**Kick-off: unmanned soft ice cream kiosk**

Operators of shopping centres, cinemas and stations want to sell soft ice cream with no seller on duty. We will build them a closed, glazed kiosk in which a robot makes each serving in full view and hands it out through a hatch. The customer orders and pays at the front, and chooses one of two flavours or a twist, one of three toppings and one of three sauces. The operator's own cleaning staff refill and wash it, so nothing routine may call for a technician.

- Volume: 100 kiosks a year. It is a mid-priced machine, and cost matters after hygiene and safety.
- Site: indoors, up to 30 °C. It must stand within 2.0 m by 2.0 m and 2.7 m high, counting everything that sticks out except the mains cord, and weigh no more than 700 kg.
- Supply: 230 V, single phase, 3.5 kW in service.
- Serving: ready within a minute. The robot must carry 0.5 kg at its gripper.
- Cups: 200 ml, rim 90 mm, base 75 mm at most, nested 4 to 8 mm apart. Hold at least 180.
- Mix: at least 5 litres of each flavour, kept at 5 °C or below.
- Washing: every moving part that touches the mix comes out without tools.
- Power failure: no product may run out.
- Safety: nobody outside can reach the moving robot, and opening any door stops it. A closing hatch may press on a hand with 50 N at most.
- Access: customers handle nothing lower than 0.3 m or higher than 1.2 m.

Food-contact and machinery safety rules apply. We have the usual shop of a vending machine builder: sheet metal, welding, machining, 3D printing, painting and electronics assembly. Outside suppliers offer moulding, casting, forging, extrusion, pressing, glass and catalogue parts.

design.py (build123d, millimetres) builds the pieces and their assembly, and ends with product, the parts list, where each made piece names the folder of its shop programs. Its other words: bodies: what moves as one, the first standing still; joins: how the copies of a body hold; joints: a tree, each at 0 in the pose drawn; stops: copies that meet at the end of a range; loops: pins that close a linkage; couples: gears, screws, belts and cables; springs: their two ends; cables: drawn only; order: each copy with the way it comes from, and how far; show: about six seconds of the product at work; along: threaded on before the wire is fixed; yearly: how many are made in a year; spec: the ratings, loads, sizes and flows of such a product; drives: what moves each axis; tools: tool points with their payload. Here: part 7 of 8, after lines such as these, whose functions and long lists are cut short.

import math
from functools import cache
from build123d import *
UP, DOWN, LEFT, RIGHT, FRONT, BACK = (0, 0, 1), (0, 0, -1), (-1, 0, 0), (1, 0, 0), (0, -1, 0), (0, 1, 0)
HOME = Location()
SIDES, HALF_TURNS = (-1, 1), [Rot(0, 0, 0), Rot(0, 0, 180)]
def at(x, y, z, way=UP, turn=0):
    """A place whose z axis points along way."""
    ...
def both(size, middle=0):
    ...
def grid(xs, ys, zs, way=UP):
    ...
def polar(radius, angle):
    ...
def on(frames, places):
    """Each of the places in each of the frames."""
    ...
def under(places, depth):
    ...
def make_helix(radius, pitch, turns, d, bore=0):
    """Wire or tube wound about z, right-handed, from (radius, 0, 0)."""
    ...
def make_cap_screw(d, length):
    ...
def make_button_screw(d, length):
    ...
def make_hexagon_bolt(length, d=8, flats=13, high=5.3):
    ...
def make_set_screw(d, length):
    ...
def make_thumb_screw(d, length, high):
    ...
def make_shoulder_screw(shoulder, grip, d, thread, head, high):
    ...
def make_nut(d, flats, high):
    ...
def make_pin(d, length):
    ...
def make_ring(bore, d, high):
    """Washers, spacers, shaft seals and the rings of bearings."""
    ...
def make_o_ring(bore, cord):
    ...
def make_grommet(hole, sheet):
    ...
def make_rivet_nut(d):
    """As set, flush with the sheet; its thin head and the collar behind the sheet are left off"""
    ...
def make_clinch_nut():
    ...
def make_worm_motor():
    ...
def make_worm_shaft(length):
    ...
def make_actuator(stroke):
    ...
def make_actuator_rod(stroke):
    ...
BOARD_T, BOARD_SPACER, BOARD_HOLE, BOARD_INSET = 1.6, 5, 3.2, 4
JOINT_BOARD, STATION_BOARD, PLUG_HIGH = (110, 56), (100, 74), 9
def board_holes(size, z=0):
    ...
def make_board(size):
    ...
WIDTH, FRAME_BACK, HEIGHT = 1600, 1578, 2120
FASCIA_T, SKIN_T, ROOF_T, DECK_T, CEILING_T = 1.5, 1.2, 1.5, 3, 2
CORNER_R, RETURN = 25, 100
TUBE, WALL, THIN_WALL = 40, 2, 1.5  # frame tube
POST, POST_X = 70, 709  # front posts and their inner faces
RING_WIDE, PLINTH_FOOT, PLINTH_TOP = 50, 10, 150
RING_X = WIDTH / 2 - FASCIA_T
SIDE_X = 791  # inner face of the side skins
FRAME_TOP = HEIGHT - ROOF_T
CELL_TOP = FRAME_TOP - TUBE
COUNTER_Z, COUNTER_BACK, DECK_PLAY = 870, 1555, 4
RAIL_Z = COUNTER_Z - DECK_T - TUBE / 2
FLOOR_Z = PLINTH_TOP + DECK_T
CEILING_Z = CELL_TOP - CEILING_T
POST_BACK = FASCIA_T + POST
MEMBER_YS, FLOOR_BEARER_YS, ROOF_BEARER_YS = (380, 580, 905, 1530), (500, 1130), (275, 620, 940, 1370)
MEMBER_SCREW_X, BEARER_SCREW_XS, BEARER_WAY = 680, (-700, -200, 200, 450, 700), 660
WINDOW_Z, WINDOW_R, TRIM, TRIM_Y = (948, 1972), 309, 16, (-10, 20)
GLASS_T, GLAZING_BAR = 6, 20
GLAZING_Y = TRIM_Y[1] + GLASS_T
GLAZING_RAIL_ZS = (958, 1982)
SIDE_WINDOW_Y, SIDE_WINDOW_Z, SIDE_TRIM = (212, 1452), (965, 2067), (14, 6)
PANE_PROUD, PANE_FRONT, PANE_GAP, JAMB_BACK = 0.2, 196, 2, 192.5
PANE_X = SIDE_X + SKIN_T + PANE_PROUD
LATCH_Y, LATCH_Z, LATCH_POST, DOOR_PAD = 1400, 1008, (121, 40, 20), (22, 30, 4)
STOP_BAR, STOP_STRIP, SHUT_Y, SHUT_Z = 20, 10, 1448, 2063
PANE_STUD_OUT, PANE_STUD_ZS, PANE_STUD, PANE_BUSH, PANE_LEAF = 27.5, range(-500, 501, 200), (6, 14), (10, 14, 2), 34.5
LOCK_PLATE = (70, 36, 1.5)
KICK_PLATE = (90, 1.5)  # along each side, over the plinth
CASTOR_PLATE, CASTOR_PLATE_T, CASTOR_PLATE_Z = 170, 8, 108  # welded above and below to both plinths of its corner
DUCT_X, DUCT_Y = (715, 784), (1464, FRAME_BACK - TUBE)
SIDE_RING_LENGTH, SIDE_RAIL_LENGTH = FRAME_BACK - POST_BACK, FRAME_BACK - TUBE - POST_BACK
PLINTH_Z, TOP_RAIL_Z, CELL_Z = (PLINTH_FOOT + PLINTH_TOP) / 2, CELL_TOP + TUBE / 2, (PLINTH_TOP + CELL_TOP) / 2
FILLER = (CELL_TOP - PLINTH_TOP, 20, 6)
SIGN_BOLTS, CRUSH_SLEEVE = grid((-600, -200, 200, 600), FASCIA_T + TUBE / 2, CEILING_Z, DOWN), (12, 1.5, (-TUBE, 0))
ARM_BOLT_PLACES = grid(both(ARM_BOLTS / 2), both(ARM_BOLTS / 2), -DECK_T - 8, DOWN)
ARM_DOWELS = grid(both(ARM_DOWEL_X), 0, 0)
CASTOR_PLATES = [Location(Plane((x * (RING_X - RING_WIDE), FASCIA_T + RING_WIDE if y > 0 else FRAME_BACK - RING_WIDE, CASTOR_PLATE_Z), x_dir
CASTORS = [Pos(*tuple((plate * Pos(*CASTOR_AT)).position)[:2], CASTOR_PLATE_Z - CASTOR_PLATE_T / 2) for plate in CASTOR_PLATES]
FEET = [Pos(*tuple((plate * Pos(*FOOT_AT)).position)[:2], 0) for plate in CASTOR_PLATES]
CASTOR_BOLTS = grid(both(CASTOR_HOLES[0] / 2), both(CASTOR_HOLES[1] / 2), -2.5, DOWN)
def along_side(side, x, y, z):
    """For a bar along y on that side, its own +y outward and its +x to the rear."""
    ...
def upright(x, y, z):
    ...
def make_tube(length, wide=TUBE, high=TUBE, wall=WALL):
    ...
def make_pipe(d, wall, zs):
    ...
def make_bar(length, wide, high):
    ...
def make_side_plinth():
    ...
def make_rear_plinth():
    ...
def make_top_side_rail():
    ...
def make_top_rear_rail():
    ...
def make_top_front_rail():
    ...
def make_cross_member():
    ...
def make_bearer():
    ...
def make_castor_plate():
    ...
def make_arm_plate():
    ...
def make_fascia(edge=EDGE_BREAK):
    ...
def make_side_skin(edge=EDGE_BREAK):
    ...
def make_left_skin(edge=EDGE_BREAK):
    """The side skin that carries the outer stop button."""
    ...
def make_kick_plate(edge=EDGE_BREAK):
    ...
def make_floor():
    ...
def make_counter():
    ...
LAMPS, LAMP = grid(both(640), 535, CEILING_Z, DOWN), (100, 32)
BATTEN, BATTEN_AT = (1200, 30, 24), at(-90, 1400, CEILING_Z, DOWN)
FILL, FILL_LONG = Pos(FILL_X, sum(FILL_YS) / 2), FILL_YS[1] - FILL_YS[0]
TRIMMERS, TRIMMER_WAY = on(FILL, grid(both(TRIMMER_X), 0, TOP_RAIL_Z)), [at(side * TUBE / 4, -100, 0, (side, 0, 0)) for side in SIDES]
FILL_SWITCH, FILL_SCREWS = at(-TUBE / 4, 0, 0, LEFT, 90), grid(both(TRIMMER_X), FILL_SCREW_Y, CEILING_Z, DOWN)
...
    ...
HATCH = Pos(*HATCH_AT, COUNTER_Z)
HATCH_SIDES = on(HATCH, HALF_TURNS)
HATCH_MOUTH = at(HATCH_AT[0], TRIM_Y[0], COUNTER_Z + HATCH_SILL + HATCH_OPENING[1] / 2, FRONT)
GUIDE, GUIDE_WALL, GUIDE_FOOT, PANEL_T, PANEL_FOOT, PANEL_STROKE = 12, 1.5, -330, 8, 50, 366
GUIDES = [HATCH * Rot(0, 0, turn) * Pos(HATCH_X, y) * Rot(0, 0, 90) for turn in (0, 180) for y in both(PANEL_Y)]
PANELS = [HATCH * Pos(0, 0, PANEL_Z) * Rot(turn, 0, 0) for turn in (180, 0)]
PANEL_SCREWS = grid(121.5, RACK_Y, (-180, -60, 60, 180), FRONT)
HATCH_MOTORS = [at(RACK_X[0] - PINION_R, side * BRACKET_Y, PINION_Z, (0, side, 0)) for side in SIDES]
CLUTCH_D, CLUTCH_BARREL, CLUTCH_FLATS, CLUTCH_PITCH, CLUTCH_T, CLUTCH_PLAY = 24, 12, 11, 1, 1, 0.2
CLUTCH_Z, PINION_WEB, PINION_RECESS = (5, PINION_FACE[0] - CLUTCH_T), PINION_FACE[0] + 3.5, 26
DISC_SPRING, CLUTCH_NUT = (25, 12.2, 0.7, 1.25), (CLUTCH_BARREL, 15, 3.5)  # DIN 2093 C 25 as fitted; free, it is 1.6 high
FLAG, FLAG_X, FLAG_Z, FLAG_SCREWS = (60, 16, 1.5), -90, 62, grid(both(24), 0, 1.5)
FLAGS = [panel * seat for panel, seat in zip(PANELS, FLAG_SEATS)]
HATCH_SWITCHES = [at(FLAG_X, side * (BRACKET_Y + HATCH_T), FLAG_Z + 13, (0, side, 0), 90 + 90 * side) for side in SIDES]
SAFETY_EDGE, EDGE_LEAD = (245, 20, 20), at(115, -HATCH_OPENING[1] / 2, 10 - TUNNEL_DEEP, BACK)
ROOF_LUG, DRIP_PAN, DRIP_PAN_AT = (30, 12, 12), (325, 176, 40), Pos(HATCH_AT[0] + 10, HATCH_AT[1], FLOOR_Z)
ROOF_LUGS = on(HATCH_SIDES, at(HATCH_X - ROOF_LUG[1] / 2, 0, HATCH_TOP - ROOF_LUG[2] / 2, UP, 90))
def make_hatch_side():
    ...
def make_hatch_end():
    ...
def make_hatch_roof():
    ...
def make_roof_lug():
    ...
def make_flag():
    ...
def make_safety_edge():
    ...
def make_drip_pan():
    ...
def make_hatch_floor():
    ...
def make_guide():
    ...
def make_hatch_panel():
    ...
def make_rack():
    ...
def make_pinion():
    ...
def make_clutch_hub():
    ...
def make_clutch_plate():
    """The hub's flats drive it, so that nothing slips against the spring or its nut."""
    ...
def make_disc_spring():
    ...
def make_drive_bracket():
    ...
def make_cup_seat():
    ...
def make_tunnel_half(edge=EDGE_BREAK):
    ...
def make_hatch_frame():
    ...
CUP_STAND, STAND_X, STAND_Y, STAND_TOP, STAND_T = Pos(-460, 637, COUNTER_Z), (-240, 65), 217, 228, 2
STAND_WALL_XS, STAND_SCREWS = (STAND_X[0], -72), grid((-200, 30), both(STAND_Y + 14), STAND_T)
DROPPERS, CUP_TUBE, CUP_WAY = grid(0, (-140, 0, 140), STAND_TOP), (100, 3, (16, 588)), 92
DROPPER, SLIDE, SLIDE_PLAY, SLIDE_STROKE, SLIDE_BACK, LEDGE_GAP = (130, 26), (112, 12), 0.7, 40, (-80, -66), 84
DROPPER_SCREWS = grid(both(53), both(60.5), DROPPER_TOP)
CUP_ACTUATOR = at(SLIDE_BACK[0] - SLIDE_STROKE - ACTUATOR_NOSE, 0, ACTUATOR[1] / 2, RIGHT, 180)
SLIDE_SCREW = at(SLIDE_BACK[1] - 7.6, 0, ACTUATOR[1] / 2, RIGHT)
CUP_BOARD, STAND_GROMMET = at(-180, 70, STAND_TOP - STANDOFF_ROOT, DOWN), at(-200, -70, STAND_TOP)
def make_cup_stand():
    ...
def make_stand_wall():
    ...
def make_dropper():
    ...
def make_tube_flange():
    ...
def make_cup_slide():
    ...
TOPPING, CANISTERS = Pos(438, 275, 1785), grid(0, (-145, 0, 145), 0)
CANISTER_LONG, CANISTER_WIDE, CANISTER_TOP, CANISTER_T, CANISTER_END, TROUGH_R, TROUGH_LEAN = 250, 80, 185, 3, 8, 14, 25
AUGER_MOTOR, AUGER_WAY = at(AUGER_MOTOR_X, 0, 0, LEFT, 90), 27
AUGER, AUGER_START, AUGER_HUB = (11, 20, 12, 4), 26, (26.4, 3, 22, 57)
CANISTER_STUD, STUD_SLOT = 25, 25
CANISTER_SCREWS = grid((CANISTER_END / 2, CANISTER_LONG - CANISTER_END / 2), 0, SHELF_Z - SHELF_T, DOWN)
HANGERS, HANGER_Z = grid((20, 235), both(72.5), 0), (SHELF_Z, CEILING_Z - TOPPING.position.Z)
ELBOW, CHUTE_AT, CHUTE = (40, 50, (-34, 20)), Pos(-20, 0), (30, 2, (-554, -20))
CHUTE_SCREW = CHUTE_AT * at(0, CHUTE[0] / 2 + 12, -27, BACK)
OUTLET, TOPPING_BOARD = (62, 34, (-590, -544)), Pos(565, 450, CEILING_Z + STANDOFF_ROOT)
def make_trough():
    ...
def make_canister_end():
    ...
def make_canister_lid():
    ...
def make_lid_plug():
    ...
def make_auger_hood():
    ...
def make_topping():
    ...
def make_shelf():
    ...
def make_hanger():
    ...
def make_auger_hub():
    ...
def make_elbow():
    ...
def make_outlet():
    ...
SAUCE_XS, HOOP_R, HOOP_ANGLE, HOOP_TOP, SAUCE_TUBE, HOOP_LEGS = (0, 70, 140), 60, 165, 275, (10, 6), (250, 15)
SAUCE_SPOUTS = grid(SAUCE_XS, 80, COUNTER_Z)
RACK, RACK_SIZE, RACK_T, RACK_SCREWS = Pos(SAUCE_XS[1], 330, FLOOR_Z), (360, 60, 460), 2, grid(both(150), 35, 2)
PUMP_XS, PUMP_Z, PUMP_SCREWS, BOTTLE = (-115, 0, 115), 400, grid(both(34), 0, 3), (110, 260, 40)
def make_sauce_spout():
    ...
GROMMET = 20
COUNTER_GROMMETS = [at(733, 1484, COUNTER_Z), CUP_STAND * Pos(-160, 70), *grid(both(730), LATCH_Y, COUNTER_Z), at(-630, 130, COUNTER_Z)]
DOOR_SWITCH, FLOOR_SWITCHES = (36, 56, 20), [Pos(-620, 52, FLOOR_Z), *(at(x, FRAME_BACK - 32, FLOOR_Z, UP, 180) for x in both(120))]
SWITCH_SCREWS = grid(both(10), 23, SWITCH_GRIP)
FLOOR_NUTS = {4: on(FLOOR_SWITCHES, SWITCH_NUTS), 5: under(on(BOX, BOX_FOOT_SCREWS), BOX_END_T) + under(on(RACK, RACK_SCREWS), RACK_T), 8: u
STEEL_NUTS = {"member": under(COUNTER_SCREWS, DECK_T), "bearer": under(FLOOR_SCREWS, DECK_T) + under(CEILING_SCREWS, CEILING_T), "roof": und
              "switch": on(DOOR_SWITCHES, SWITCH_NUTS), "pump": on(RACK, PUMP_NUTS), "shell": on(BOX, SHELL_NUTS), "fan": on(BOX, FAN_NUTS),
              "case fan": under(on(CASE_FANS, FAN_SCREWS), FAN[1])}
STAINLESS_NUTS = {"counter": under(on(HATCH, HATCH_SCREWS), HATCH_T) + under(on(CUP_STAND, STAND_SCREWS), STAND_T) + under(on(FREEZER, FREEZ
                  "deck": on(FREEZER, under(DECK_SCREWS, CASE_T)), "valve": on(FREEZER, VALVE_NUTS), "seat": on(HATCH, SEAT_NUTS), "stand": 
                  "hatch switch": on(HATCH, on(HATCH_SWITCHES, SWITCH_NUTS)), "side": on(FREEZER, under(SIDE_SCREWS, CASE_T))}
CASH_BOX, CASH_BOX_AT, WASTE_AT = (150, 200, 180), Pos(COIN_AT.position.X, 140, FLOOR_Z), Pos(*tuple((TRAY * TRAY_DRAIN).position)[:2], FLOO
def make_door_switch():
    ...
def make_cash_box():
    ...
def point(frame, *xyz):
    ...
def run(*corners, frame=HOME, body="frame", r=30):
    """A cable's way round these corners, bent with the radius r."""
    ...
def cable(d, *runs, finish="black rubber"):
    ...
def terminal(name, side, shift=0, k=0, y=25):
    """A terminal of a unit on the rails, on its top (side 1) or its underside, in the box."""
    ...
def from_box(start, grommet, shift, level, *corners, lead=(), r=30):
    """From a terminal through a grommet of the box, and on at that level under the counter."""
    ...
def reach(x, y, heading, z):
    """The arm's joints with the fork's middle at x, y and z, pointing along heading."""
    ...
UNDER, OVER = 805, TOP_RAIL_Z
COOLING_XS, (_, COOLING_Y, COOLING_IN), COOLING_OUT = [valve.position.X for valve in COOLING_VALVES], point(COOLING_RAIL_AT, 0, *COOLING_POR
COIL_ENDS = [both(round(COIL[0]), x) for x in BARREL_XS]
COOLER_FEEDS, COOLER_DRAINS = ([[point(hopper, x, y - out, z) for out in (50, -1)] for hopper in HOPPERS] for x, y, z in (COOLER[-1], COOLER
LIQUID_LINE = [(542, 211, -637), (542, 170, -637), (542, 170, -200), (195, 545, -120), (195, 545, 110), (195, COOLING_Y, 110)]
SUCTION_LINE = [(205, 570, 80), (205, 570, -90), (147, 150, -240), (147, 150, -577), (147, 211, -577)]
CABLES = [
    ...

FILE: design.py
    cable(8, from_box(terminal("Terminal strip", 1, -30), 1, 0, UNDER + 8, (None, 1080, None), (700, 1080, None), (700, 200, None), (700, 200, 640)),
          run((640, 110, LOCK_Z), (540, 33, LOCK_Z), (454, 33, LOCK_Z), body="front door")),
    *[cable(4, run(*way, body="front door", r=14)) for way in (
        [(420, 33, 624), (420, 40, 720), *(point(SCREEN_AT, -36, -30, z - SCREEN_BOX[2]) for z in (-25, 1))], [(375, 33, 624), (375, 33, 680), (280, 30, 735), (248, -40, 787), (248, -68, 807)],
        [(430, 44, LOCK_Z), (430, 70, LOCK_Z), (479, 70, LOCK_Z), (479, 70, 566)], [(370, 44, 585), (370, 70, 585), (326, 70, 560), (326, 70, 489)],
        [(400, 33, 576), (400, 33, 404), (427, 33, 404)], [(346, 33, LOCK_Z), (-579, 33, LOCK_Z)])],
    *[cable(4, from_box(terminal("Terminal strip", 1, 30 + 4.5 * k, y=38), 7 + k, 4.5, UNDER - 4, (None, LATCH_Y, None), (side * 730, LATCH_Y, None), (side * 730, LATCH_Y, 880), (side * 748, LATCH_Y, 892), (side * 748, LATCH_Y, 905)))
      for k, side in enumerate(SIDES)],
    cable(4, from_box(terminal("Terminal strip", 1, 42, y=38), 5, 6, UNDER - 24, (None, 1489, None), (735, 1489, None), (735, 1489, OVER - 5.5), (BEARER_WAY + 2, 1420, OVER - 5.5), (BEARER_WAY + 2, 1300, OVER - 5.5),
                      *(point(TRIMMERS[1], *p) for p in ((100, -100, 0), (-25, -100, 0), (-25, 1 - DOOR_SWITCH[1] / 2, 0))), r=12)),
    cable(4, from_box(terminal("Terminal strip", 1, 34), 4, -4.5, UNDER - 15, (None, 1100, None), (None, 1100, 163), (-620, 1000, 163), (-620, 79, 163))),
    *[cable(4, from_box(terminal("Terminal strip", 1, 38 + 4.5 * k), 4, 4.5 * k, UNDER + 15 - 6 * k, (None, 1300, None), (-120, 1300, None), (-120, 1300, 163), (x, 1440, 163), (x, 1519, 163))) for k, x in enumerate(both(120))],
    *[cable(8, run((x, -70, 8), (x, -70, 310), (x, -20, 340), (x, -20, PUMP_Z - 38), frame=RACK), finish="white rubber") for x in PUMP_XS],
    *[cable(8, run((SAUCE_XS[1] + x, 310, FLOOR_Z + PUMP_Z + 38), (SAUCE_XS[1] + x, 310, 680), (spout, 80, 740), (spout, 80, 823)), finish="white rubber") for x, spout in zip(PUMP_XS, SAUCE_XS)],
    cable(20, run((0, 0, COUNTER_Z - FLOOR_Z + DRAIN[2][0] + 1), (0, 0, 250), frame=WASTE_AT), finish="white rubber"),
    *[cable(10, run((x, DRIP_Y, 497), (x, DRIP_Y, 470), (x, 330, 420), (x, 330, 100), (x, 30, 49), (x, -12, 49), frame=FREEZER), finish="white rubber") for x in BARREL_XS],
    *[cable(6, run(*LIQUID_LINE, (x, COOLING_Y, 110), (x, COOLING_Y, COOLING_IN + 1), frame=FREEZER, r=20), finish="copper") for x in COOLING_XS],
    *[cable(3, run((x, COOLING_Y, COOLING_OUT - 1), (x, COOLING_Y, 330), *way, frame=FREEZER, r=24), finish="copper") for x, way in zip(COOLING_XS[::2], (
        [(-200, 330, 400), (-200, 330, 720), (-6, 570, 720), *COOLER_FEEDS[0]], [(0, 100, 420), (0, 100, 700), (6, 60, 780), *COOLER_FEEDS[1]]))],
    *[cable(3, run((x, COOLING_Y, COOLING_OUT - 1), (x, COOLING_Y, 330), (end, 317, 420), (end, 317, BARREL_Z), (end, 290, BARREL_Z), frame=FREEZER, r=12), finish="copper")
      for x, ends in zip(COOLING_XS[1::2], COIL_ENDS) for end in ends],
    *[cable(8, run(*way, (0, COOLING_Y, 310), (0, COOLING_Y, COOLING_OUT - 1), frame=FREEZER, r=24), finish="copper") for way in (
        [*COOLER_DRAINS[1][::-1], (234, 60, 380)], [*COOLER_DRAINS[0][::-1], (-234, 570, 700), (-180, 340, 700), (-180, 340, 420)])],
    *[cable(10, run(*way, *SUCTION_LINE, frame=FREEZER), finish="copper") for way in (
        *([(x, 24, BARREL_Z), (x, 7.5, BARREL_Z), (x, 7.5, 400), (x, 90, 300), (x, 90, 80), (205, 200, 80)] for ends in COIL_ENDS for x in ends), [(0, COOLING_Y, COOLING_IN + 1), (0, COOLING_Y, 135), (0, 300, 80), (205, 420, 80)])],
]

# The swirl ends 72 above the cup's rim, and comes to the sauce spouts and leaves them with the rim 88 below their mouths.
SHOW = [
    {"light": True, "seconds": 0.1},
    {"move": reach(-130, 760, 140, 1020) | {"agitator 1": 180, "agitator 2": 180}, "seconds": 0.3},
    {"move": reach(-460, 637, 180, 1020), "seconds": 0.5},
    {"move": reach(-460, 637, 180, 1060), "seconds": 0.15},
    {"move": {"cup slide 2": SLIDE_STROKE}, "seconds": 0.25},
    {"move": reach(-460, 637, 180, 1020) | {"cup slide 2": 0}, "seconds": 0.2},
    {"move": reach(-80, 730, 160, 1020), "seconds": 0.3},
    {"move": reach(80, 750, 100, 1020), "seconds": 0.15},
    {"move": reach(241, 770, 40, 1030), "seconds": 0.15},
    {"move": reach(76, 788, 65, 1160), "seconds": 0.2},
    {"move": reach(76, 788, 65, 1280), "seconds": 0.2},
    *[{"move": reach(76 + x, 788 + y, 65, 1280 - 2 * k) | {"valve 2": VALVE_STROKE, "beater 1": 90 * k, "beater 2": 90 * k}, "seconds": 0.15} for k in (1, 2, 3, 4) for x, y in [polar(20 - 5 * k, 90 * k + 90)]],
    {"move": reach(76, 788, 65, 1160) | {"valve 2": 0}, "seconds": 0.2},
    {"move": reach(418, 420, -10, 1060), "seconds": 0.5},
    {"move": {"auger 3": -360}, "seconds": 0.3},  # clockwise as seen from the chute
    {"move": reach(320, 300, -45, 992), "seconds": 0.2},
    {"move": reach(140, 202, -100, 992), "seconds": 0.3},
    {"move": reach(320, 300, -45, 992), "seconds": 0.2},
    {"move": reach(295, 450, -15, 1040), "seconds": 0.2},
    {"move": reach(-280, 380, 190, 1060) | {"shutter": PANEL_STROKE}, "seconds": 0.7},
    {"move": reach(-446, 160, 270, 1060), "seconds": 0.3},
    {"move": reach(-446, 160, 270, 1008), "seconds": 0.15},
    {"move": reach(-446, 250, 270, 1008), "seconds": 0.15},
    {"move": reach(-280, 380, 190, 1040), "seconds": 0.3},
    {"move": {"shutter": 0}, "seconds": 0.3},
    {"move": {"hatch door": PANEL_STROKE}, "seconds": 0.3},
]

if __name__ == "__main__":
    assembly = Compound(children=[
        *[upright(x, FASCIA_T + POST / 2, (PLINTH_FOOT + FRAME_TOP) / 2) * make_tube(FRAME_TOP - PLINTH_FOOT, POST, POST, THIN_WALL) for x in both(POST_X + POST / 2)],  # Front post
        Pos(0, FASCIA_T + RING_WIDE / 2, PLINTH_Z) * make_tube(2 * POST_X, RING_WIDE, PLINTH_TOP - PLINTH_FOOT, THIN_WALL),  # Front plinth-1
        *[along_side(side, RING_X - RING_WIDE / 2, POST_BACK + SIDE_RING_LENGTH / 2, PLINTH_Z) * make_side_plinth() for side in SIDES],  # Side plinth
        Pos(0, FRAME_BACK - RING_WIDE / 2, PLINTH_Z) * make_rear_plinth(),  # Rear plinth-1
        *[along_side(side, RING_X - RING_WIDE / 2, POST_BACK + SIDE_RING_LENGTH / 2, TOP_RAIL_Z) * make_top_side_rail() for side in SIDES],  # Top side rail
        Pos(0, FRAME_BACK - RING_WIDE / 2, TOP_RAIL_Z) * make_top_rear_rail(),  # Top rear rail-1
        Pos(0, FASCIA_T + TUBE / 2, TOP_RAIL_Z) * make_top_front_rail(),  # Top front rail-1
        *[place * make_pipe(*CRUSH_SLEEVE) for place in on(SIGN_BOLTS, Pos(0, 0, -CEILING_T))],  # Crush sleeve
        *[upright(x, FRAME_BACK - TUBE / 2, CELL_Z) * make_tube(CELL_TOP - PLINTH_TOP, wall=THIN_WALL) for x in both(SIDE_X - TUBE / 2)],  # Rear post
        *[along_side(side, SIDE_X - TUBE / 2, POST_BACK + SIDE_RAIL_LENGTH / 2, RAIL_Z) * make_tube(SIDE_RAIL_LENGTH) for side in SIDES],  # Side rail
        *[place * make_tube(2 * POST_X, wall=THIN_WALL) for place in grid(0, FASCIA_T + TUBE / 2, RAIL_Z) + grid(0, GLAZING_Y + TUBE / 2, GLAZING_RAIL_ZS)],  # Front rail
        *[upright(x, GLAZING_Y + GLAZING_BAR / 2, sum(GLAZING_RAIL_ZS) / 2) * make_tube(GLAZING_RAIL_ZS[1] - GLAZING_RAIL_ZS[0] - TUBE, GLAZING_BAR, GLAZING_BAR) for x in both(POST_X - GLAZING_BAR / 2)],  # Glazing bar
        *[upright(x, JAMB_BACK - TUBE / 2, sum(JAMB_Z) / 2) * make_tube(JAMB_Z[1] - JAMB_Z[0], wall=THIN_WALL) for x in both(SIDE_X - TUBE / 2)],  # Jamb
        *[along_side(side, SIDE_X - GLAZING_BAR / 2, sum(SILL_Y) / 2, SIDE_WINDOW_Z[0] - PANE_GAP - GLAZING_BAR / 2) * make_tube(SILL_Y[1] - SILL_Y[0], GLAZING_BAR, GLAZING_BAR, THIN_WALL) for side in SIDES],  # Side sill
        *[place * make_latch_post() for place in LATCH_POSTS],  # Latch post
        *[upright(x, SHUT_Y, sum(JAMB_Z) / 2) * make_tube(JAMB_Z[1] - JAMB_Z[0], STOP_BAR, STOP_BAR, THIN_WALL) for x in both(SHUT_X)],  # Shut post
        *[along_side(side, SHUT_X, sum(SHUT_RAIL_Y) / 2, SHUT_Z) * make_tube(SHUT_RAIL_Y[1] - SHUT_RAIL_Y[0], STOP_BAR, STOP_BAR, THIN_WALL) for side in SIDES],  # Shut rail
        *[place * make_cross_member() for place in grid(0, MEMBER_YS, RAIL_Z)],  # Cross member
        *[place * make_bearer() for place in grid(0, FLOOR_BEARER_YS, PLINTH_TOP - TUBE / 2) + grid(0, ROOF_BEARER_YS, TOP_RAIL_Z, DOWN)],  # Bearer
        *[place * make_trimmer() for place in TRIMMERS],  # Trimmer
        *[place * make_castor_plate() for place in CASTOR_PLATES],  # Castor plate
        ARM * make_arm_plate(),  # Arm plate-1
        upright(9 - POST_X, FASCIA_T + 12.5, LOCK_Z) * make_bar(60, 25, 18),  # Lock keeper-1
        Pos(0, MEMBER_YS[-1] + TUBE / 2 + 3, CAM_LOCK_Z + 65) * make_bar(200, 6, 60),  # Cam keeper-1
        SKINS[0] * make_left_skin(),  # Left skin-1
        SKINS[1] * make_side_skin(),  # Side skin-1
        *[Pos(x, 0) * make_kick_plate() for x in both(SIDE_X + SKIN_T + KICK_PLATE[1] / 2)],  # Kick plate
        *[upright(x, RETURN - 2 - FILLER[1] / 2, CELL_Z) * make_bar(*FILLER) for x in both((SIDE_X + SKIN_T + RING_X) / 2)],  # Corner filler
        HOME * make_fascia(),  # Fascia-1
        *[place * make_castor_fork() for place in CASTORS],  # Castor fork
        *[place * make_castor_wheel() for place in on(CASTORS, at(-30, 0, -62.5, BACK))],  # Castor wheel
        *[place * make_hexagon_bolt(12) for place in on(CASTORS, CASTOR_BOLTS)],  # Castor bolt
        *[place * make_levelling_foot() for place in FEET],  # Levelling foot
        *[place * make_nut(12, 18, 10.8) for place in on(FEET, Pos(0, 0, CASTOR_PLATE_Z + CASTOR_PLATE_T / 2))],  # Foot nut
        HOME * make_floor(),  # Floor-1
        *[place * make_rivet_nut(4) for place in sum(STEEL_NUTS.values(), [])],  # Rivet nut

        *[place * make_rivet_nut(4) for place in sum(STAINLESS_NUTS.values(), [])],  # Stainless rivet nut
        *[place * make_rivet_nut(5) for place in FLOOR_NUTS[5]],  # Floor rivet nut
        HOME * make_counter(),  # Counter-1
        FREEZER * FREEZER_WELL * make_grommet(WELL_D, DECK_T),  # Well grommet-1
        *[place * make_grommet(GROMMET, DECK_T) for place in COUNTER_GROMMETS],  # Counter grommet
        HOME * make_ceiling(),  # Ceiling-1
        *[place * make_lamp() for place in LAMPS],  # Ceiling lamp
        BATTEN_AT * make_batten(),  # Rear lamp-1
        HOME * make_roof(),  # Roof-1
        FILL * make_roof_lid(),  # Roof lid-1
        FILL * make_lid_tray(),  # Lid tray-1
        *[place * make_clinch_nut() for place in on(FILL, FILL_NUTS)],  # Roof lid nut
        *[place * make_thumb_screw(5, 50, 4) for place in on(FILL, FILL_SCREWS)],  # Roof lid screw
        *[Pos(0, sum(DUCT_Y) / 2, (COUNTER_Z + CEILING_Z) / 2) * Rot(0, turn, 0) * make_rear_liner() for turn in (180, 0)],  # Rear liner
        HOME * make_front_pane(),  # Front pane-1
        HOME * make_window_arch(),  # Window arch-1
        Pos(0, sum(TRIM_Y) / 2, WINDOW_Z[0] + TRIM / 2) * make_bar(2 * POST_X - 2, TRIM_Y[1] - TRIM_Y[0], TRIM),  # Window sill-1
        *[place * make_sign_face() for place in on(SIGN_AT, grid(0, (0, SIGN[1] - SIGN_T), 0))],  # Sign face
        SIGN_AT * make_sign_sole(),  # Sign sole-1
        *[SIGN_AT * at(x, SIGN[1] / 2, 200, UP, 90) * make_tube(SIGN_INSIDE, STIFFENER, STIFFENER) for x in SIGN_SPACER_XS],  # Sign spacer
        SIGN_AT * make_sign_band(),  # Sign band-1
        *[place * make_hexagon_bolt(55) for place in SIGN_BOLTS],  # Sign bolt
        HOME * make_front_door(),  # Front door-1
        *[upright(x, STIFFENER / 2, sum(STIFFENER_ZS) / 2) * make_tube(STIFFENER_ZS[1] - STIFFENER_ZS[0] + STIFFENER, STIFFENER, STIFFENER) for x in both(STIFFENER_X)],  # Door upright
        *[place * make_tube(2 * STIFFENER_X - STIFFENER, STIFFENER, STIFFENER) for place in grid(0, STIFFENER / 2, STIFFENER_ZS)],  # Door rail
        Pos(0, STIFFENER / 2, LOCK_Z) * make_lock_rail(),  # Lock rail-1
        HOME * make_console(),  # Console-1
        *[place * make_console_cheek() for place in grid((CONSOLE_X[0], CONSOLE_X[1] - DOOR_T), 0, 0)],  # Console cheek
        FRONT_HINGE * make_hinge_leaf(FRONT_HINGE_LENGTH, 0),  # Front hinge pin leaf-1
        FRONT_HINGE * make_hinge_leaf(FRONT_HINGE_LENGTH, DOOR_T),  # Front hinge door leaf-1
        *[place * make_trim(OUTLINE[0], *OUTLINE_STRIP) for place in OUTLINE_STRIPS[0]],  # Level door trim
        *[place * make_trim(OUTLINE[1], *OUTLINE_STRIP) for place in OUTLINE_STRIPS[1]],  # Upright door trim
        SCREEN_AT * make_screen(),  # Touch screen-1
        CARD_READER_AT * make_card_reader(),  # Card reader-1
        COIN_AT * make_coin_acceptor(),  # Coin acceptor-1
        SLOT_AT * make_bezel(SLOT_BEZEL),  # Slot bezel-1
        SQUARE_AT * make_bezel(SQUARE_BEZEL),  # Square bezel-1
        SLOT_AT * make_panel_unit(SLOT_BEZEL, 80, 90, (62, 3)),  # Receipt printer-1
        SQUARE_AT * make_panel_unit(SQUARE_BEZEL, 94, 50, (70, 56)),  # Code scanner-1
        LOCK_AT * make_bolt_lock(),  # Bolt lock-1
        LOCK_AT * make_lock_bolt(),  # Lock bolt-1
        HUB_AT * make_door_hub(),  # Door hub-1
        *[place * make_rivet_nut(4) for place in LOCK_RAIL_NUTS],  # Lock rail rivet nut
        CASH_BOX_AT * make_cash_box(),  # Cash box-1
        *[place * make_rear_door() for place in REAR_LEAVES],  # Rear door
        *[upright(side * x, FRAME_BACK - STIFFENER / 2, sum(REAR_BAR_ZS[::2]) / 2) * make_tube(REAR_BAR_ZS[2] - REAR_BAR_ZS[0] + STIFFENER, STIFFENER, STIFFENER, THIN_WALL) for side in SIDES for x in REAR_UPRIGHT_XS],  # Rear door upright
        *[place * make_tube(REAR_UPRIGHT_XS[1] - REAR_UPRIGHT_XS[0] - STIFFENER, STIFFENER, STIFFENER, THIN_WALL) for place in grid(both(sum(REAR_UPRIGHT_XS) / 2), FRAME_BACK - STIFFENER / 2, REAR_BAR_ZS)],  # Rear door rail
        *[Pos(side * LINER_X, FRAME_BACK - STIFFENER - 0.5) * Rot(0, 0, 90 - 90 * side) * make_door_liner() for side in SIDES],  # Door liner
        *[place * make_air_screen(VENT_SCREEN) for place in VENT_SCREENS],  # Insect screen
        *[place * make_air_screen(CELL_FILTER) for place in CELL_FILTERS],  # Cell filter
        *[place * make_hinge_leaf(REAR_HINGE_LENGTH, 0) for place in REAR_HINGES],  # Rear hinge pin leaf
        *[place * make_hinge_leaf(REAR_HINGE_LENGTH, REAR_DOOR_T) for place in REAR_HINGES],  # Rear hinge door leaf
        *[place * make_side_pane() for place in grid((-PANE_X, PANE_X - GLASS_T), 0, 0)],  # Side pane
        *[place * make_trim(SIDE_WINDOW[0], *SIDE_TRIM) for place in on(SIDE_WINDOWS, SIDE_TRIMS[0])],  # Level side trim
        *[place * Pos(0, 0, HINGE_LEAF * (place.position.Y < LATCH_Y)) * make_trim(SIDE_WINDOW[1], *SIDE_TRIM) for place in on(SIDE_WINDOWS, SIDE_TRIMS[1])],  # Upright side trim
        *[place * make_hinge_leaf(SIDE_HINGE_LENGTH, 0) for place in SIDE_HINGES],  # Side hinge pin leaf
        *[place * make_pane_leaf() for place in SIDE_HINGES],  # Side hinge door leaf
        *[place * make_pane_bush() for place in on(SIDE_HINGES, PANE_STUDS)],  # Pane bush
        *[place * make_dome_nut() for place in on(on(SIDE_HINGES, PANE_STUDS), Pos(0, 0, GLASS_T + PANE_BUSH[2]))],  # Pane nut
        *[place * make_lock_plate() for place in SIDE_LOCKS],  # Lock plate
        *[upright(x, SHUT_Y - STRIP_SHIFT, sum(SIDE_WINDOW_Z) / 2) * make_bar(SIDE_WINDOW[1], STOP_STRIP, DOOR_PAD[2]) for x in both(STRIP_X)],  # Upright stop strip
        *[along_side(side, STRIP_X, sum(SHUT_RAIL_Y) / 2, SHUT_Z - STRIP_SHIFT) * make_bar(SIDE_WINDOW[0] - STOP_STRIP, DOOR_PAD[2], STOP_STRIP) for side in SIDES],  # Level stop strip
        *[place * make_bar(*DOOR_PAD) for place in on(LATCH_POSTS, Pos((LATCH_POST[0] - DOOR_PAD[0]) / 2, 0, -(LATCH_POST[2] + DOOR_PAD[2]) / 2))],  # Door pad
        *[place * make_cam_lock() for place in CAM_LOCKS],  # Cam lock
        *[place * make_lock_plug() for place in CAM_LOCKS],  # Lock plug
        *[place * make_nut(19, 22, 4) for place in on(REAR_LOCKS, at(0, 0, -REAR_DOOR_T, DOWN)) + on(SIDE_LOCKS, at(0, 0, -GLASS_T - LOCK_PLATE[2], DOWN))],  # Cam lock nut
        *[place * make_cam_tongue() for place in CAM_LOCKS],  # Cam tongue
        ARM * make_arm_foot(),  # Arm foot-1
        *[place * make_pin(6, 20) for place in on(ARM * Pos(0, 0, -DECK_T - 8), ARM_DOWELS)],  # Arm dowel
        *[place * make_cap_screw(8, 20) for place in on(ARM, ARM_BOLT_PLACES)],  # Arm bolt
        ARM * A1_SEAT * make_gear_housing(17),  # Base reducer housing-1
        COLUMN * A1_SEAT * make_gear_output(17),  # Base reducer output-1
        ARM * A1_SEAT * make_gear_input(17),  # Base wave generator-1
        ARM * make_base_collar(),  # Base collar-1
        ARM * Pos(0, 0, COLLAR_Z[1] - A1_SEAL[2]) * make_ring(A1_SEAL[0] - 0.3, A1_SEAL[1] + 0.2, A1_SEAL[2]),  # Base seal-1
        ARM * make_motor_housing(),  # Motor housing-1
        ARM * Pos(0, 0, A1_STACK_Z) * make_stator(),  # Base stator-1
        ARM * Pos(0, 0, A1_STACK_Z) * make_ring(ROTOR_BORE, AIR_GAP[0], STACK),  # Base magnet ring-1
        ARM * Pos(0, 0, A1_IN) * make_base_hub(),  # Base hub-1
        *[place * make_cap_screw(3, 25) for place in on(ARM * A1_SEAT, gear_input_holes(17, A1_HUB))],  # Base hub screw
        ARM * make_end_cover(),  # End cover-1
        *[place * make_board(JOINT_BOARD) for place in on(ARM * A1_BOARD, Pos(0, 0, BOARD_SPACER))],  # Base board
        COLUMN * make_neck(),  # Neck-1
        COLUMN * make_pipe(*A1_GUARD[:2], (A1_GUARD[2], NECK_Z[1] + NECK_PILOT[1])),  # Base guard tube-1
        COLUMN * make_column_sole(),  # Column sole-1
        *[place * make_cap_screw(5, 16) for place in on(COLUMN, NECK_SCREWS)],  # Sole screw
        COLUMN * make_column(),  # Column-1
        COLUMN * make_column_head(),  # Column head-1
        *[place * make_cap_screw(4, 20) for place in on(COLUMN, HEAD_SCREWS)],  # Column head screw
        COLUMN * make_column_cap(),  # Column cap-1
        COLUMN * make_column_cover(),  # Column cover-1
        COLUMN * make_badge_plate(),  # Badge plate-1
        COLUMN * make_cover_strip(),  # Cover strip-1
        COLUMN * RAIL * make_rail(),  # Lift rail-1
        COLUMN * Pos(*BUFFER_AT, COLUMN_Z[0]) * make_pipe(BUFFER_D, 0, (0, LOWER_BUFFER)),  # Lower buffer-1
        COLUMN * Pos(*BUFFER_AT, COLUMN_Z[1]) * make_pipe(BUFFER_D, 0, (-UPPER_BUFFER, 0)),  # Upper buffer-1
        COLUMN * SERVO * make_servo(),  # Lift servo-1
        COLUMN * SERVO * make_servo_rotor(),  # Lift servo rotor-1
        COLUMN * Pos(*SERVO_AT) * make_pulley(PULLEY_D, 8, BELT_Z, (), PULLEY_SCREW_Z),  # Servo pulley-1
        COLUMN * Pos(*SERVO_AT) * at(8, 0, PULLEY_SCREW_Z, RIGHT) * make_set_screw(3, 4),  # Servo pulley screw-1
        COLUMN * Pos(*SCREW_AT) * make_pulley(PULLEY_D, 6, BELT_Z, (), PULLEY_SCREW_Z, False),  # Screw pulley-1
        COLUMN * Pos(*SCREW_AT) * at(8, 0, PULLEY_SCREW_Z, RIGHT) * make_set_screw(3, 5),  # Screw pulley screw-1
        COLUMN * Location(Plane((*SERVO_AT, 0), x_dir=Vector(*SCREW_AT) - Vector(*SERVO_AT), z_dir=UP)) * make_belt(PULLEY_D, PULLEY_D, math.dist(SERVO_AT, SCREW_AT), both(4.3, sum(BELT_Z) / 2), 1.7),  # Lift belt-1
        COLUMN * Pos(*SCREW_AT) * make_ball_screw(),  # Ball screw-1
        COLUMN * Pos(*SCREW_AT, CARRIAGE_Z[0]) * make_ball_nut(),  # Ball nut-1
        COLUMN * Pos(*SCREW_AT, COLUMN_Z[1] + 14) * make_nut(8, 13, 4),  # Screw lock nut-1
        *[place * make_ring(15.3, 22, 7) for place in on(COLUMN, grid(*SCREW_AT, (COLUMN_Z[1], COLUMN_Z[1] + 7)))],  # Thrust bearing outer
        *[place * make_ring(8, 15.2, 7) for place in on(COLUMN, grid(*SCREW_AT, (COLUMN_Z[1], COLUMN_Z[1] + 7)))],  # Thrust bearing inner
        COLUMN * make_bearing_retainer(),  # Bearing retainer-1
        COLUMN * Pos(*SCREW_AT, COLUMN_Z[0] - 5) * make_ring(10.6, 16, 5),  # Foot bearing outer-1
        COLUMN * Pos(*SCREW_AT, COLUMN_Z[0] - 5) * make_ring(8, 10.6, 5),  # Foot bearing inner-1
        *[place * make_board(JOINT_BOARD) for place in on(COLUMN * A2_BOARD, Pos(0, 0, BOARD_SPACER))],  # Lift board
        *[place * make_button_screw(3, 12) for place in on(COLUMN * A2_BOARD, board_holes(JOINT_BOARD, BOARD_SPACER + BOARD_T))],  # Lift board screw
        COLUMN * BLOCK * make_rail_block(),  # Rail block-1
        COLUMN * make_carriage(),  # Carriage-1
        COLUMN * make_inner_link(),  # Inner link-1
        COLUMN * make_riser(),  # Riser-1
        COLUMN * make_link_lid(),  # Link lid-1
        COLUMN * A3_SEAT * make_gear_housing(14),  # Elbow reducer housing-1
        COLUMN * A3_SEAT * make_gear_output(14),  # Elbow reducer output-1
        COLUMN * A3_SEAT * make_gear_input(14),  # Elbow wave generator-1
        *[place * make_cap_screw(3, 12) for place in on(COLUMN, A3_FLANGE_SCREWS)],  # Elbow flange screw
        COLUMN * Pos(INNER_LINK, 0, A3_STACK_Z) * make_stator(),  # Elbow stator-1
        COLUMN * Pos(INNER_LINK, 0, A3_STACK_Z) * make_ring(ROTOR_BORE, AIR_GAP[0], STACK),  # Elbow magnet ring-1
        COLUMN * Pos(INNER_LINK, 0, A3_IN) * make_elbow_hub(),  # Elbow hub-1
        *[place * make_cap_screw(3, 8) for place in on(COLUMN * A3_SEAT, gear_input_holes(14, 4))],  # Elbow hub screw
        *[place * make_board(JOINT_BOARD) for place in on(COLUMN * A3_BOARD, Pos(0, 0, BOARD_SPACER))],  # Elbow board
        FOREARM * make_outer_link(),  # Outer link-1
        FOREARM * make_pipe(*A3_GUARD[:2], (ELBOW_ROOM_Z, A3_GUARD[2])),  # Elbow guard tube-1
        FOREARM * make_outer_cover(),  # Outer cover-1
        *[place * make_button_screw(3, 8) for place in on(FOREARM, OUTER_COVER_SCREWS)],  # Outer cover screw
        FOREARM * make_stepper_plate(),  # Stepper plate-1
        FOREARM * STEPPER_AT * make_stepper(),  # Wrist stepper-1
        FOREARM * STEPPER_AT * make_stepper_rotor(),  # Wrist stepper rotor-1
        FOREARM * Pos(STEPPER_X, 0) * make_pulley(WRIST_PULLEYS[0], 4.97, WRIST_BELT_Z),  # Stepper pulley-1
        FOREARM * Pos(STEPPER_X, 0) * make_belt(*WRIST_PULLEYS, OUTER_LINK - STEPPER_X, both(2.8, sum(WRIST_BELT_Z) / 2), 1.4),  # Wrist belt-1
        FOREARM * DRIVER_AT * make_stepper_driver(),  # Stepper driver-1
        *[place * make_button_screw(3, 16) for place in on(FOREARM * DRIVER_AT, DRIVER_SCREWS)],  # Stepper driver screw
        *[place * make_button_screw(3, 30) for place in on(FOREARM, A4_READER_SCREWS)],  # Wrist encoder screw
        *[place * make_ring(14.9, *WRIST_BEARING[1:]) for place in on(FOREARM, grid(OUTER_LINK, 0, WRIST_BEARING_ZS))],  # Wrist bearing outer
        FOREARM * Pos(OUTER_LINK, 0, OUTER_Z[1]) * make_hole_plug(),  # Wrist plug-1
        *[place * make_ring(WRIST_BEARING[0], 14.9, WRIST_BEARING[2]) for place in on(FOREARM, grid(OUTER_LINK, 0, WRIST_BEARING_ZS))],  # Wrist bearing inner
        WRIST * make_wrist_spindle(),  # Wrist spindle-1
        WRIST * make_pulley(WRIST_PULLEYS[1], WRIST_BEARING[0], WRIST_BELT_Z, WRIST_HUBS, sum(WRIST_BELT_Z) / 2, False),  # Wrist pulley-1
        WRIST * at(WRIST_BEARING[0] / 2 + 10, 0, sum(WRIST_BELT_Z) / 2, RIGHT) * make_set_screw(3, 10),  # Wrist pulley screw-1
        WRIST * Pos(0, 0, WRIST_BEARING_ZS[0] + WRIST_BEARING[2]) * make_ring(12.1, 14.8, WRIST_BEARING_ZS[1] - WRIST_BEARING_ZS[0] - WRIST_BEARING[2]),  # Spindle spacer-1
        WRIST * Pos(0, 0, WRIST_BEARING_ZS[1] + WRIST_BEARING[2]) * make_ring(5.3, 14.8, 1.2),  # Spindle washer-1
        WRIST * Pos(0, 0, WRIST_BEARING_ZS[1] + WRIST_BEARING[2] + 1.2) * make_button_screw(5, 10),  # Spindle screw-1
        WRIST * Pos(0, 0, OUTER_Z[0] - OUTER_COVER_T - 5) * make_v_ring(),  # Wrist seal-1
        WRIST * make_fork(),  # Fork-1
        WRIST * TOOL_PIN * Pos(0, 0, -10) * make_pin(5, 10),  # Tool pin-1
        *[place * make_button_screw(5, 12) for place in on(WRIST, TOOL_SCREWS)],  # Fork screw
        FREEZER * make_freezer_front(),  # Freezer front-1
        *[place * make_freezer_side() for place in on(FREEZER, grid((-CASE_X - CASE_T, CASE_X), 0, 0))],  # Freezer side
        FREEZER * make_freezer_deck(),  # Freezer deck-1
        FREEZER * make_freezer_back(),  # Freezer back-1
        FREEZER * make_header(),  # Header-1
        FREEZER * DISPLAY_AT * make_display(),  # Freezer display-1
        *[place * make_pipe(*PROBE) for place in on(on(FREEZER, HOPPERS), HOPPER_PROBE) + on(on(FREEZER, BARRELS), BARREL_PROBE)],  # Temperature probe
        FREEZER * make_boss_plate(),  # Boss plate-1
        *[place * make_pipe(8, 0, (-50, 0)) for place in on(FREEZER * Pos(0, -50), STUDS)],  # Head stud
        *[place * make_hand_nut(8) for place in on(FREEZER * Pos(0, HEAD_FLANGE_Y), STUDS)],  # Hand nut
        FREEZER * make_bulkhead(),  # Motor bulkhead-1
        *[place * make_barrel() for place in on(FREEZER, BARRELS)],  # Freezing cylinder
        *[place * make_barrel_end() for place in on(FREEZER, BARRELS)],  # Cylinder end
        *[place * make_beater_seal() for place in on(FREEZER, BEATERS)],  # Beater seal
        *[place * make_helix(*COIL) for place in on(on(FREEZER, BARRELS), on(Pos(0, 0, COIL_START), HALF_TURNS))],  # Evaporator coil
        *[place * make_insulation_shell() for place in on(on(FREEZER, BARRELS), HALF_TURNS)],  # Cylinder insulation
        *[place * make_pipe(*FEED, FEED_Z) for place in on(on(FREEZER, HOPPERS), FEED_AT)],  # Feed tube
        *[place * make_hopper() for place in on(FREEZER, HOPPERS)],  # Hopper
        *[place * make_agitator() for place in on(on(FREEZER, HOPPERS), AGITATOR_AT)],  # Agitator
        *[place * make_impeller() for place in on(on(FREEZER, HOPPERS), AGITATOR_AT)],  # Impeller
        *[place * make_hopper_cooler() for place in on(FREEZER, HOPPERS)],  # Hopper cooler
        *[place * make_hopper_jacket() for place in on(FREEZER, HOPPERS)],  # Hopper jacket
        *[place * make_pipe(*LEVEL_PROBE) for place in on(on(FREEZER, HOPPERS), LEVEL_PROBE_AT)],  # Level probe
        *[place * make_pipe(*DRIP_PIPE) for place in on(on(FREEZER, BARRELS), DRIP_AT)],  # Drip pipe
        FREEZER * make_cooling_rail(),  # Cooling rail-1
        *[place * make_cooling_valve() for place in on(FREEZER, COOLING_VALVES)],  # Cooling valve
        FREEZER * COOLING_RAIL_AT * make_pressure_regulator(),  # Pressure regulator-1
        *[place * make_load_sensor() for place in on(FREEZER, LOAD_SENSORS)],  # Load sensor
        *[place * make_button_screw(4, 8) for place in on(FREEZER, on(COOLING_UNITS, COOLING_SCREWS))],  # Cooling screw
        *[place * make_air_tube() for place in on(on(FREEZER, HOPPERS), FEED_AT)],  # Air tube
        *[place * make_hopper_lid() for place in on(on(FREEZER, HOPPERS), Pos(0, 0, LID_Z))],  # Hopper lid
        *[place * make_lid_knob() for place in on(on(FREEZER, HOPPERS), Pos(0, 0, LID_Z + LID[2] + LID_T))],  # Lid knob
        *[place * make_gear_motor() for place in on(on(FREEZER, BARRELS), GEAR_MOTOR_AT)],  # Beater motor
        *[place * make_gear_motor_output() for place in on(on(FREEZER, BARRELS), GEAR_MOTOR_AT)],  # Beater drive
        *[place * make_cap_screw(6, 16) for place in on(on(FREEZER, BARRELS), GEAR_MOTOR_BOLTS)],  # Beater motor bolt
        *[place * make_beater_shaft() for place in on(FREEZER, BEATERS)],  # Beater shaft
        *[place * make_beater_disc() for place in on(on(FREEZER, BEATERS), grid(0, 0, (BEATER_Y[0] - BEATER_T, BEATER_Y[1])))],  # Beater disc
        *[place * make_pipe(BAR_D, 0, BEATER_Y) for place in on(on(FREEZER, BEATERS), on(HALF_TURNS, Pos(BAR_R, 0)))],  # Beater bar
        *[place * make_helix(*BEATER_HELIX) for place in on(on(FREEZER, BEATERS), on(HALF_TURNS, at(0, 0, BEATER_Y[0] + BEATER_HELIX[3] / 2, UP, 90)))],  # Beater helix
        *[place * make_scraper() for place in on(on(FREEZER, BEATERS), HALF_TURNS)],  # Scraper
        *[place * make_pusher() for place in on(FREEZER, BEATERS)],  # Pusher

        *[place * make_pin(*PUSHER_PIN) for place in on(on(FREEZER, BEATERS), under(PUSHER_PINS, PUSHER_PIN[1]))],  # Pusher pin
        *[place * make_baffle_rod() for place in on(FREEZER, BARRELS)],  # Baffle rod
        *[place * make_baffle_key() for place in on(FREEZER, BARRELS)],  # Baffle key
        *[place * make_o_ring(*BAFFLE_RING) for place in on(on(FREEZER, BARRELS), Pos(0, 0, BAFFLE_RING_Z))],  # Baffle ring
        FREEZER * make_freezer_head(),  # Freezer head-1
        *[place * make_o_ring(*HEAD_RING) for place in on(on(FREEZER, BARRELS), Pos(0, 0, -BOSS_T - HEAD_GROOVE[2] / 2))],  # Head ring
        *[place * make_nozzle() for place in on(FREEZER, VALVES)],  # Nozzle
        *[place * make_o_ring(*NOZZLE_RING) for place in on(on(FREEZER, VALVES), Pos(0, 0, HEAD_Z[0] - NOZZLE_SEAT[1] / 2))],  # Nozzle ring
        *[place * make_shoulder_screw(*NOZZLE_STUD) for place in on(on(FREEZER, VALVES), NOZZLE_SCREWS)],  # Nozzle screw
        *[place * make_piston() for place in on(FREEZER, VALVES)],  # Piston
        *[place * make_o_ring(*PISTON_RING) for place in on(on(FREEZER, VALVES), grid(0, 0, PISTON_RING_ZS))],  # Piston ring
        *[place * make_pin(5.08, 24) for place in on(on(FREEZER, VALVES), at(-12, 0, HANDLE_PIN_Z, RIGHT))],  # Handle pin
        *[place * make_hexagon_bolt(130, 6, 10, 4) for place in on(on(FREEZER, VALVES), at(0, 0, DRAW_ROD_Z, DOWN))],  # Draw rod
        *[place * make_ring(*SPRING_WASHER) for place in on(on(FREEZER, VALVES), at(0, 0, SPRING_Z, DOWN))],  # Spring seat
        *[place * make_valve_spring() for place in on(on(FREEZER, VALVES), Pos(0, 0, SPRING_Z))],  # Valve spring
        *[place * make_clevis() for place in on(FREEZER, VALVES)],  # Clevis
        *[place * make_button_screw(5, 20) for place in on(on(FREEZER, VALVES), CLEVIS_SCREW)],  # Clevis screw
        FREEZER * PIVOT_ROD * make_pivot_rod(),  # Pivot rod-1
        *[place * make_handle() for place in on(FREEZER, VALVES)],  # Draw handle
        FREEZER * make_valve_bracket(),  # Valve bracket-1
        *[place * make_actuator(VALVE_STROKE) for place in on(on(FREEZER, VALVES), VALVE_ACTUATOR)],  # Valve actuator
        *[place * make_actuator_rod(VALVE_STROKE) for place in on(on(FREEZER, VALVES), VALVE_ACTUATOR)],  # Valve actuator rod
        *[place * make_board(STATION_BOARD) for place in on(FREEZER * VALVE_BOARD, Pos(0, 0, BOARD_SPACER))],  # Valve board
        TRAY * make_drip_tray(),  # Drip tray-1
        *[place * make_tray_end() for place in on(TRAY, HALF_TURNS)],  # Tray end
        TRAY * TRAY_DRAIN * make_pipe(*DRAIN),  # Tray drain-1
        TRAY * make_grate(),  # Grate-1
        WASTE_AT * make_bottle(*WASTE_BOTTLE),  # Waste bottle-1
        WASTE_AT * Pos(0, 0, WASTE_BOTTLE[1]) * make_waste_cap(),  # Waste cap-1
        CONDENSER * make_condensing_unit(),  # Condensing unit-1
        *[place * make_hexagon_bolt(16) for place in on(CONDENSER, CONDENSER_BOLTS)],  # Condenser bolt
        *[place * make_rivet_nut(8) for place in FLOOR_NUTS[8]],  # Condenser rivet nut
        CONDENSER * make_air_collar(),  # Air collar-1
        *[place * make_hatch_side() for place in HATCH_SIDES],  # Hatch side
        *[place * make_hatch_end() for place in HATCH_SIDES],  # Hatch end
        HATCH * make_hatch_roof(),  # Hatch roof-1
        HATCH * make_hatch_floor(),  # Hatch floor-1
        *[place * make_guide() for place in GUIDES],  # Panel guide
        *[place * make_hatch_panel() for place in PANELS],  # Hatch panel
        *[place * make_rack() for place in PANELS],  # Rack
        *[place * make_cap_screw(3, 16) for place in on(PANELS, PANEL_SCREWS)],  # Rack screw
        *[place * make_worm_motor() for place in on(HATCH, HATCH_MOTORS)],  # Hatch motor
        *[place * make_worm_shaft(24) for place in on(HATCH, HATCH_MOTORS)],  # Hatch motor shaft
        *[place * make_pinion() for place in on(HATCH, HATCH_MOTORS)],  # Pinion
        *[place * make_clutch_hub() for place in on(HATCH, HATCH_MOTORS)],  # Clutch hub
        *[place * make_ring(CLUTCH_BARREL + CLUTCH_PLAY, CLUTCH_D, CLUTCH_T) for place in on(on(HATCH, HATCH_MOTORS), Pos(0, 0, CLUTCH_Z[1]))],  # Clutch washer
        *[place * make_clutch_plate() for place in on(HATCH, HATCH_MOTORS)],  # Clutch plate
        *[place * make_disc_spring() for place in on(on(HATCH, HATCH_MOTORS), Pos(0, 0, PINION_WEB + CLUTCH_T))],  # Clutch spring
        *[place * make_nut(*CLUTCH_NUT) for place in on(on(HATCH, HATCH_MOTORS), Pos(0, 0, PINION_WEB + CLUTCH_T + DISC_SPRING[3]))],  # Clutch nut
        HATCH * make_drive_bracket(),  # Drive bracket-1
        HATCH * make_cup_seat(),  # Cup seat-1
        *[place * make_roof_lug() for place in ROOF_LUGS],  # Roof lug
        *[place * make_flag() for place in FLAGS],  # Panel flag
        *[place * make_button_screw(3, 8) for place in on(FLAGS, FLAG_SCREWS)],  # Flag screw
        *[place * make_door_switch() for place in on(HATCH, HATCH_SWITCHES)],  # Hatch switch
        *[place * make_cap_screw(4, 25) for place in on(HATCH, on(HATCH_SWITCHES, SWITCH_SCREWS))],  # Hatch switch screw
        HATCH_MOUTH * HALF_TURNS[1] * EDGE_LEAD * Pos(-EDGE_LEAD.position.X, 0) * make_safety_edge(),  # Safety edge-1
        DRIP_PAN_AT * make_drip_pan(),  # Drip pan-1
        *[place * make_tunnel_half() for place in on(HATCH_MOUTH, HALF_TURNS)],  # Tunnel half
        HATCH_MOUTH * make_hatch_frame(),  # Hatch frame-1
        CUP_STAND * make_cup_stand(),  # Cup stand-1
        *[place * make_stand_wall() for place in on(CUP_STAND, grid(STAND_WALL_XS, 0, 0))],  # Stand wall
        *[place * make_dropper() for place in on(CUP_STAND, DROPPERS)],  # Dropper
        *[place * make_cup_slide() for place in on(CUP_STAND, DROPPERS)],  # Cup slide
        *[place * make_actuator(SLIDE_STROKE) for place in on(on(CUP_STAND, DROPPERS), CUP_ACTUATOR)],  # Cup actuator
        *[place * make_actuator_rod(SLIDE_STROKE) for place in on(on(CUP_STAND, DROPPERS), CUP_ACTUATOR)],  # Cup actuator rod
        *[place * make_ring(6.4, 18, 1.6) for place in on(on(CUP_STAND, DROPPERS), SLIDE_SCREW)],  # Slide washer
        *[place * make_cap_screw(6, 20) for place in on(on(CUP_STAND, DROPPERS), SLIDE_SCREW * Pos(0, 0, 1.6))],  # Slide screw
        *[place * make_pipe(*CUP_TUBE) for place in on(CUP_STAND, DROPPERS)],  # Cup tube
        *[place * make_tube_flange() for place in on(CUP_STAND, DROPPERS)],  # Tube flange
        *[place * make_cap_screw(4, 45) for place in on(on(CUP_STAND, DROPPERS), DROPPER_SCREWS)],  # Dropper screw
        *[place * make_board(STATION_BOARD) for place in on(CUP_STAND * CUP_BOARD, Pos(0, 0, BOARD_SPACER))],  # Cup board
        TOPPING * make_shelf(),  # Topping shelf-1
        *[place * make_hanger() for place in on(TOPPING, HANGERS)],  # Hanger
        *[place * make_trough() for place in on(TOPPING, CANISTERS)],  # Canister trough
        *[place * make_canister_end() for place in on(on(TOPPING, CANISTERS), grid((0, CANISTER_LONG - CANISTER_END), 0, 0))],  # Canister end
        *[place * make_pipe(4, 0, (-CANISTER_STUD, 0)) for place in on(on(TOPPING, CANISTERS), on(CANISTER_SCREWS, Pos(0, 0, CANISTER_STUD - 12)))],  # Canister stud
        *[place * make_hand_nut(4) for place in on(on(TOPPING, CANISTERS), CANISTER_SCREWS)],  # Canister nut
        *[place * make_canister_lid() for place in on(TOPPING, CANISTERS)],  # Canister lid
        *[place * make_lid_plug() for place in on(TOPPING, CANISTERS)],  # Lid plug
        *[place * make_auger_hood() for place in on(TOPPING, CANISTERS)],  # Auger hood
        *[place * make_thumb_screw(4, 12, 3.5) for place in on(on(TOPPING, CANISTERS), CHUTE_SCREW)],  # Chute screw
        *[place * make_topping() for place in on(TOPPING, CANISTERS)],  # Topping
        *[place * make_worm_motor() for place in on(on(TOPPING, CANISTERS), AUGER_MOTOR)],  # Auger motor
        *[place * make_worm_shaft(24) for place in on(on(TOPPING, CANISTERS), AUGER_MOTOR)],  # Auger motor shaft
        *[place * make_auger_hub() for place in on(on(TOPPING, CANISTERS), AUGER_MOTOR)],  # Auger hub
        *[place * make_helix(*AUGER) for place in on(on(on(TOPPING, CANISTERS), AUGER_MOTOR), Pos(0, 0, AUGER_START))],  # Auger
        *[place * make_elbow() for place in on(TOPPING, CANISTERS)],  # Chute elbow
        *[place * make_pipe(*CHUTE) for place in on(on(TOPPING, CANISTERS), CHUTE_AT)],  # Chute
        *[place * make_outlet() for place in on(on(TOPPING, CANISTERS), CHUTE_AT)],  # Outlet
        *[place * make_board(STATION_BOARD) for place in on(TOPPING_BOARD, Pos(0, 0, BOARD_SPACER))],  # Topping board
        *[place * make_sauce_spout() for place in SAUCE_SPOUTS],  # Sauce spout
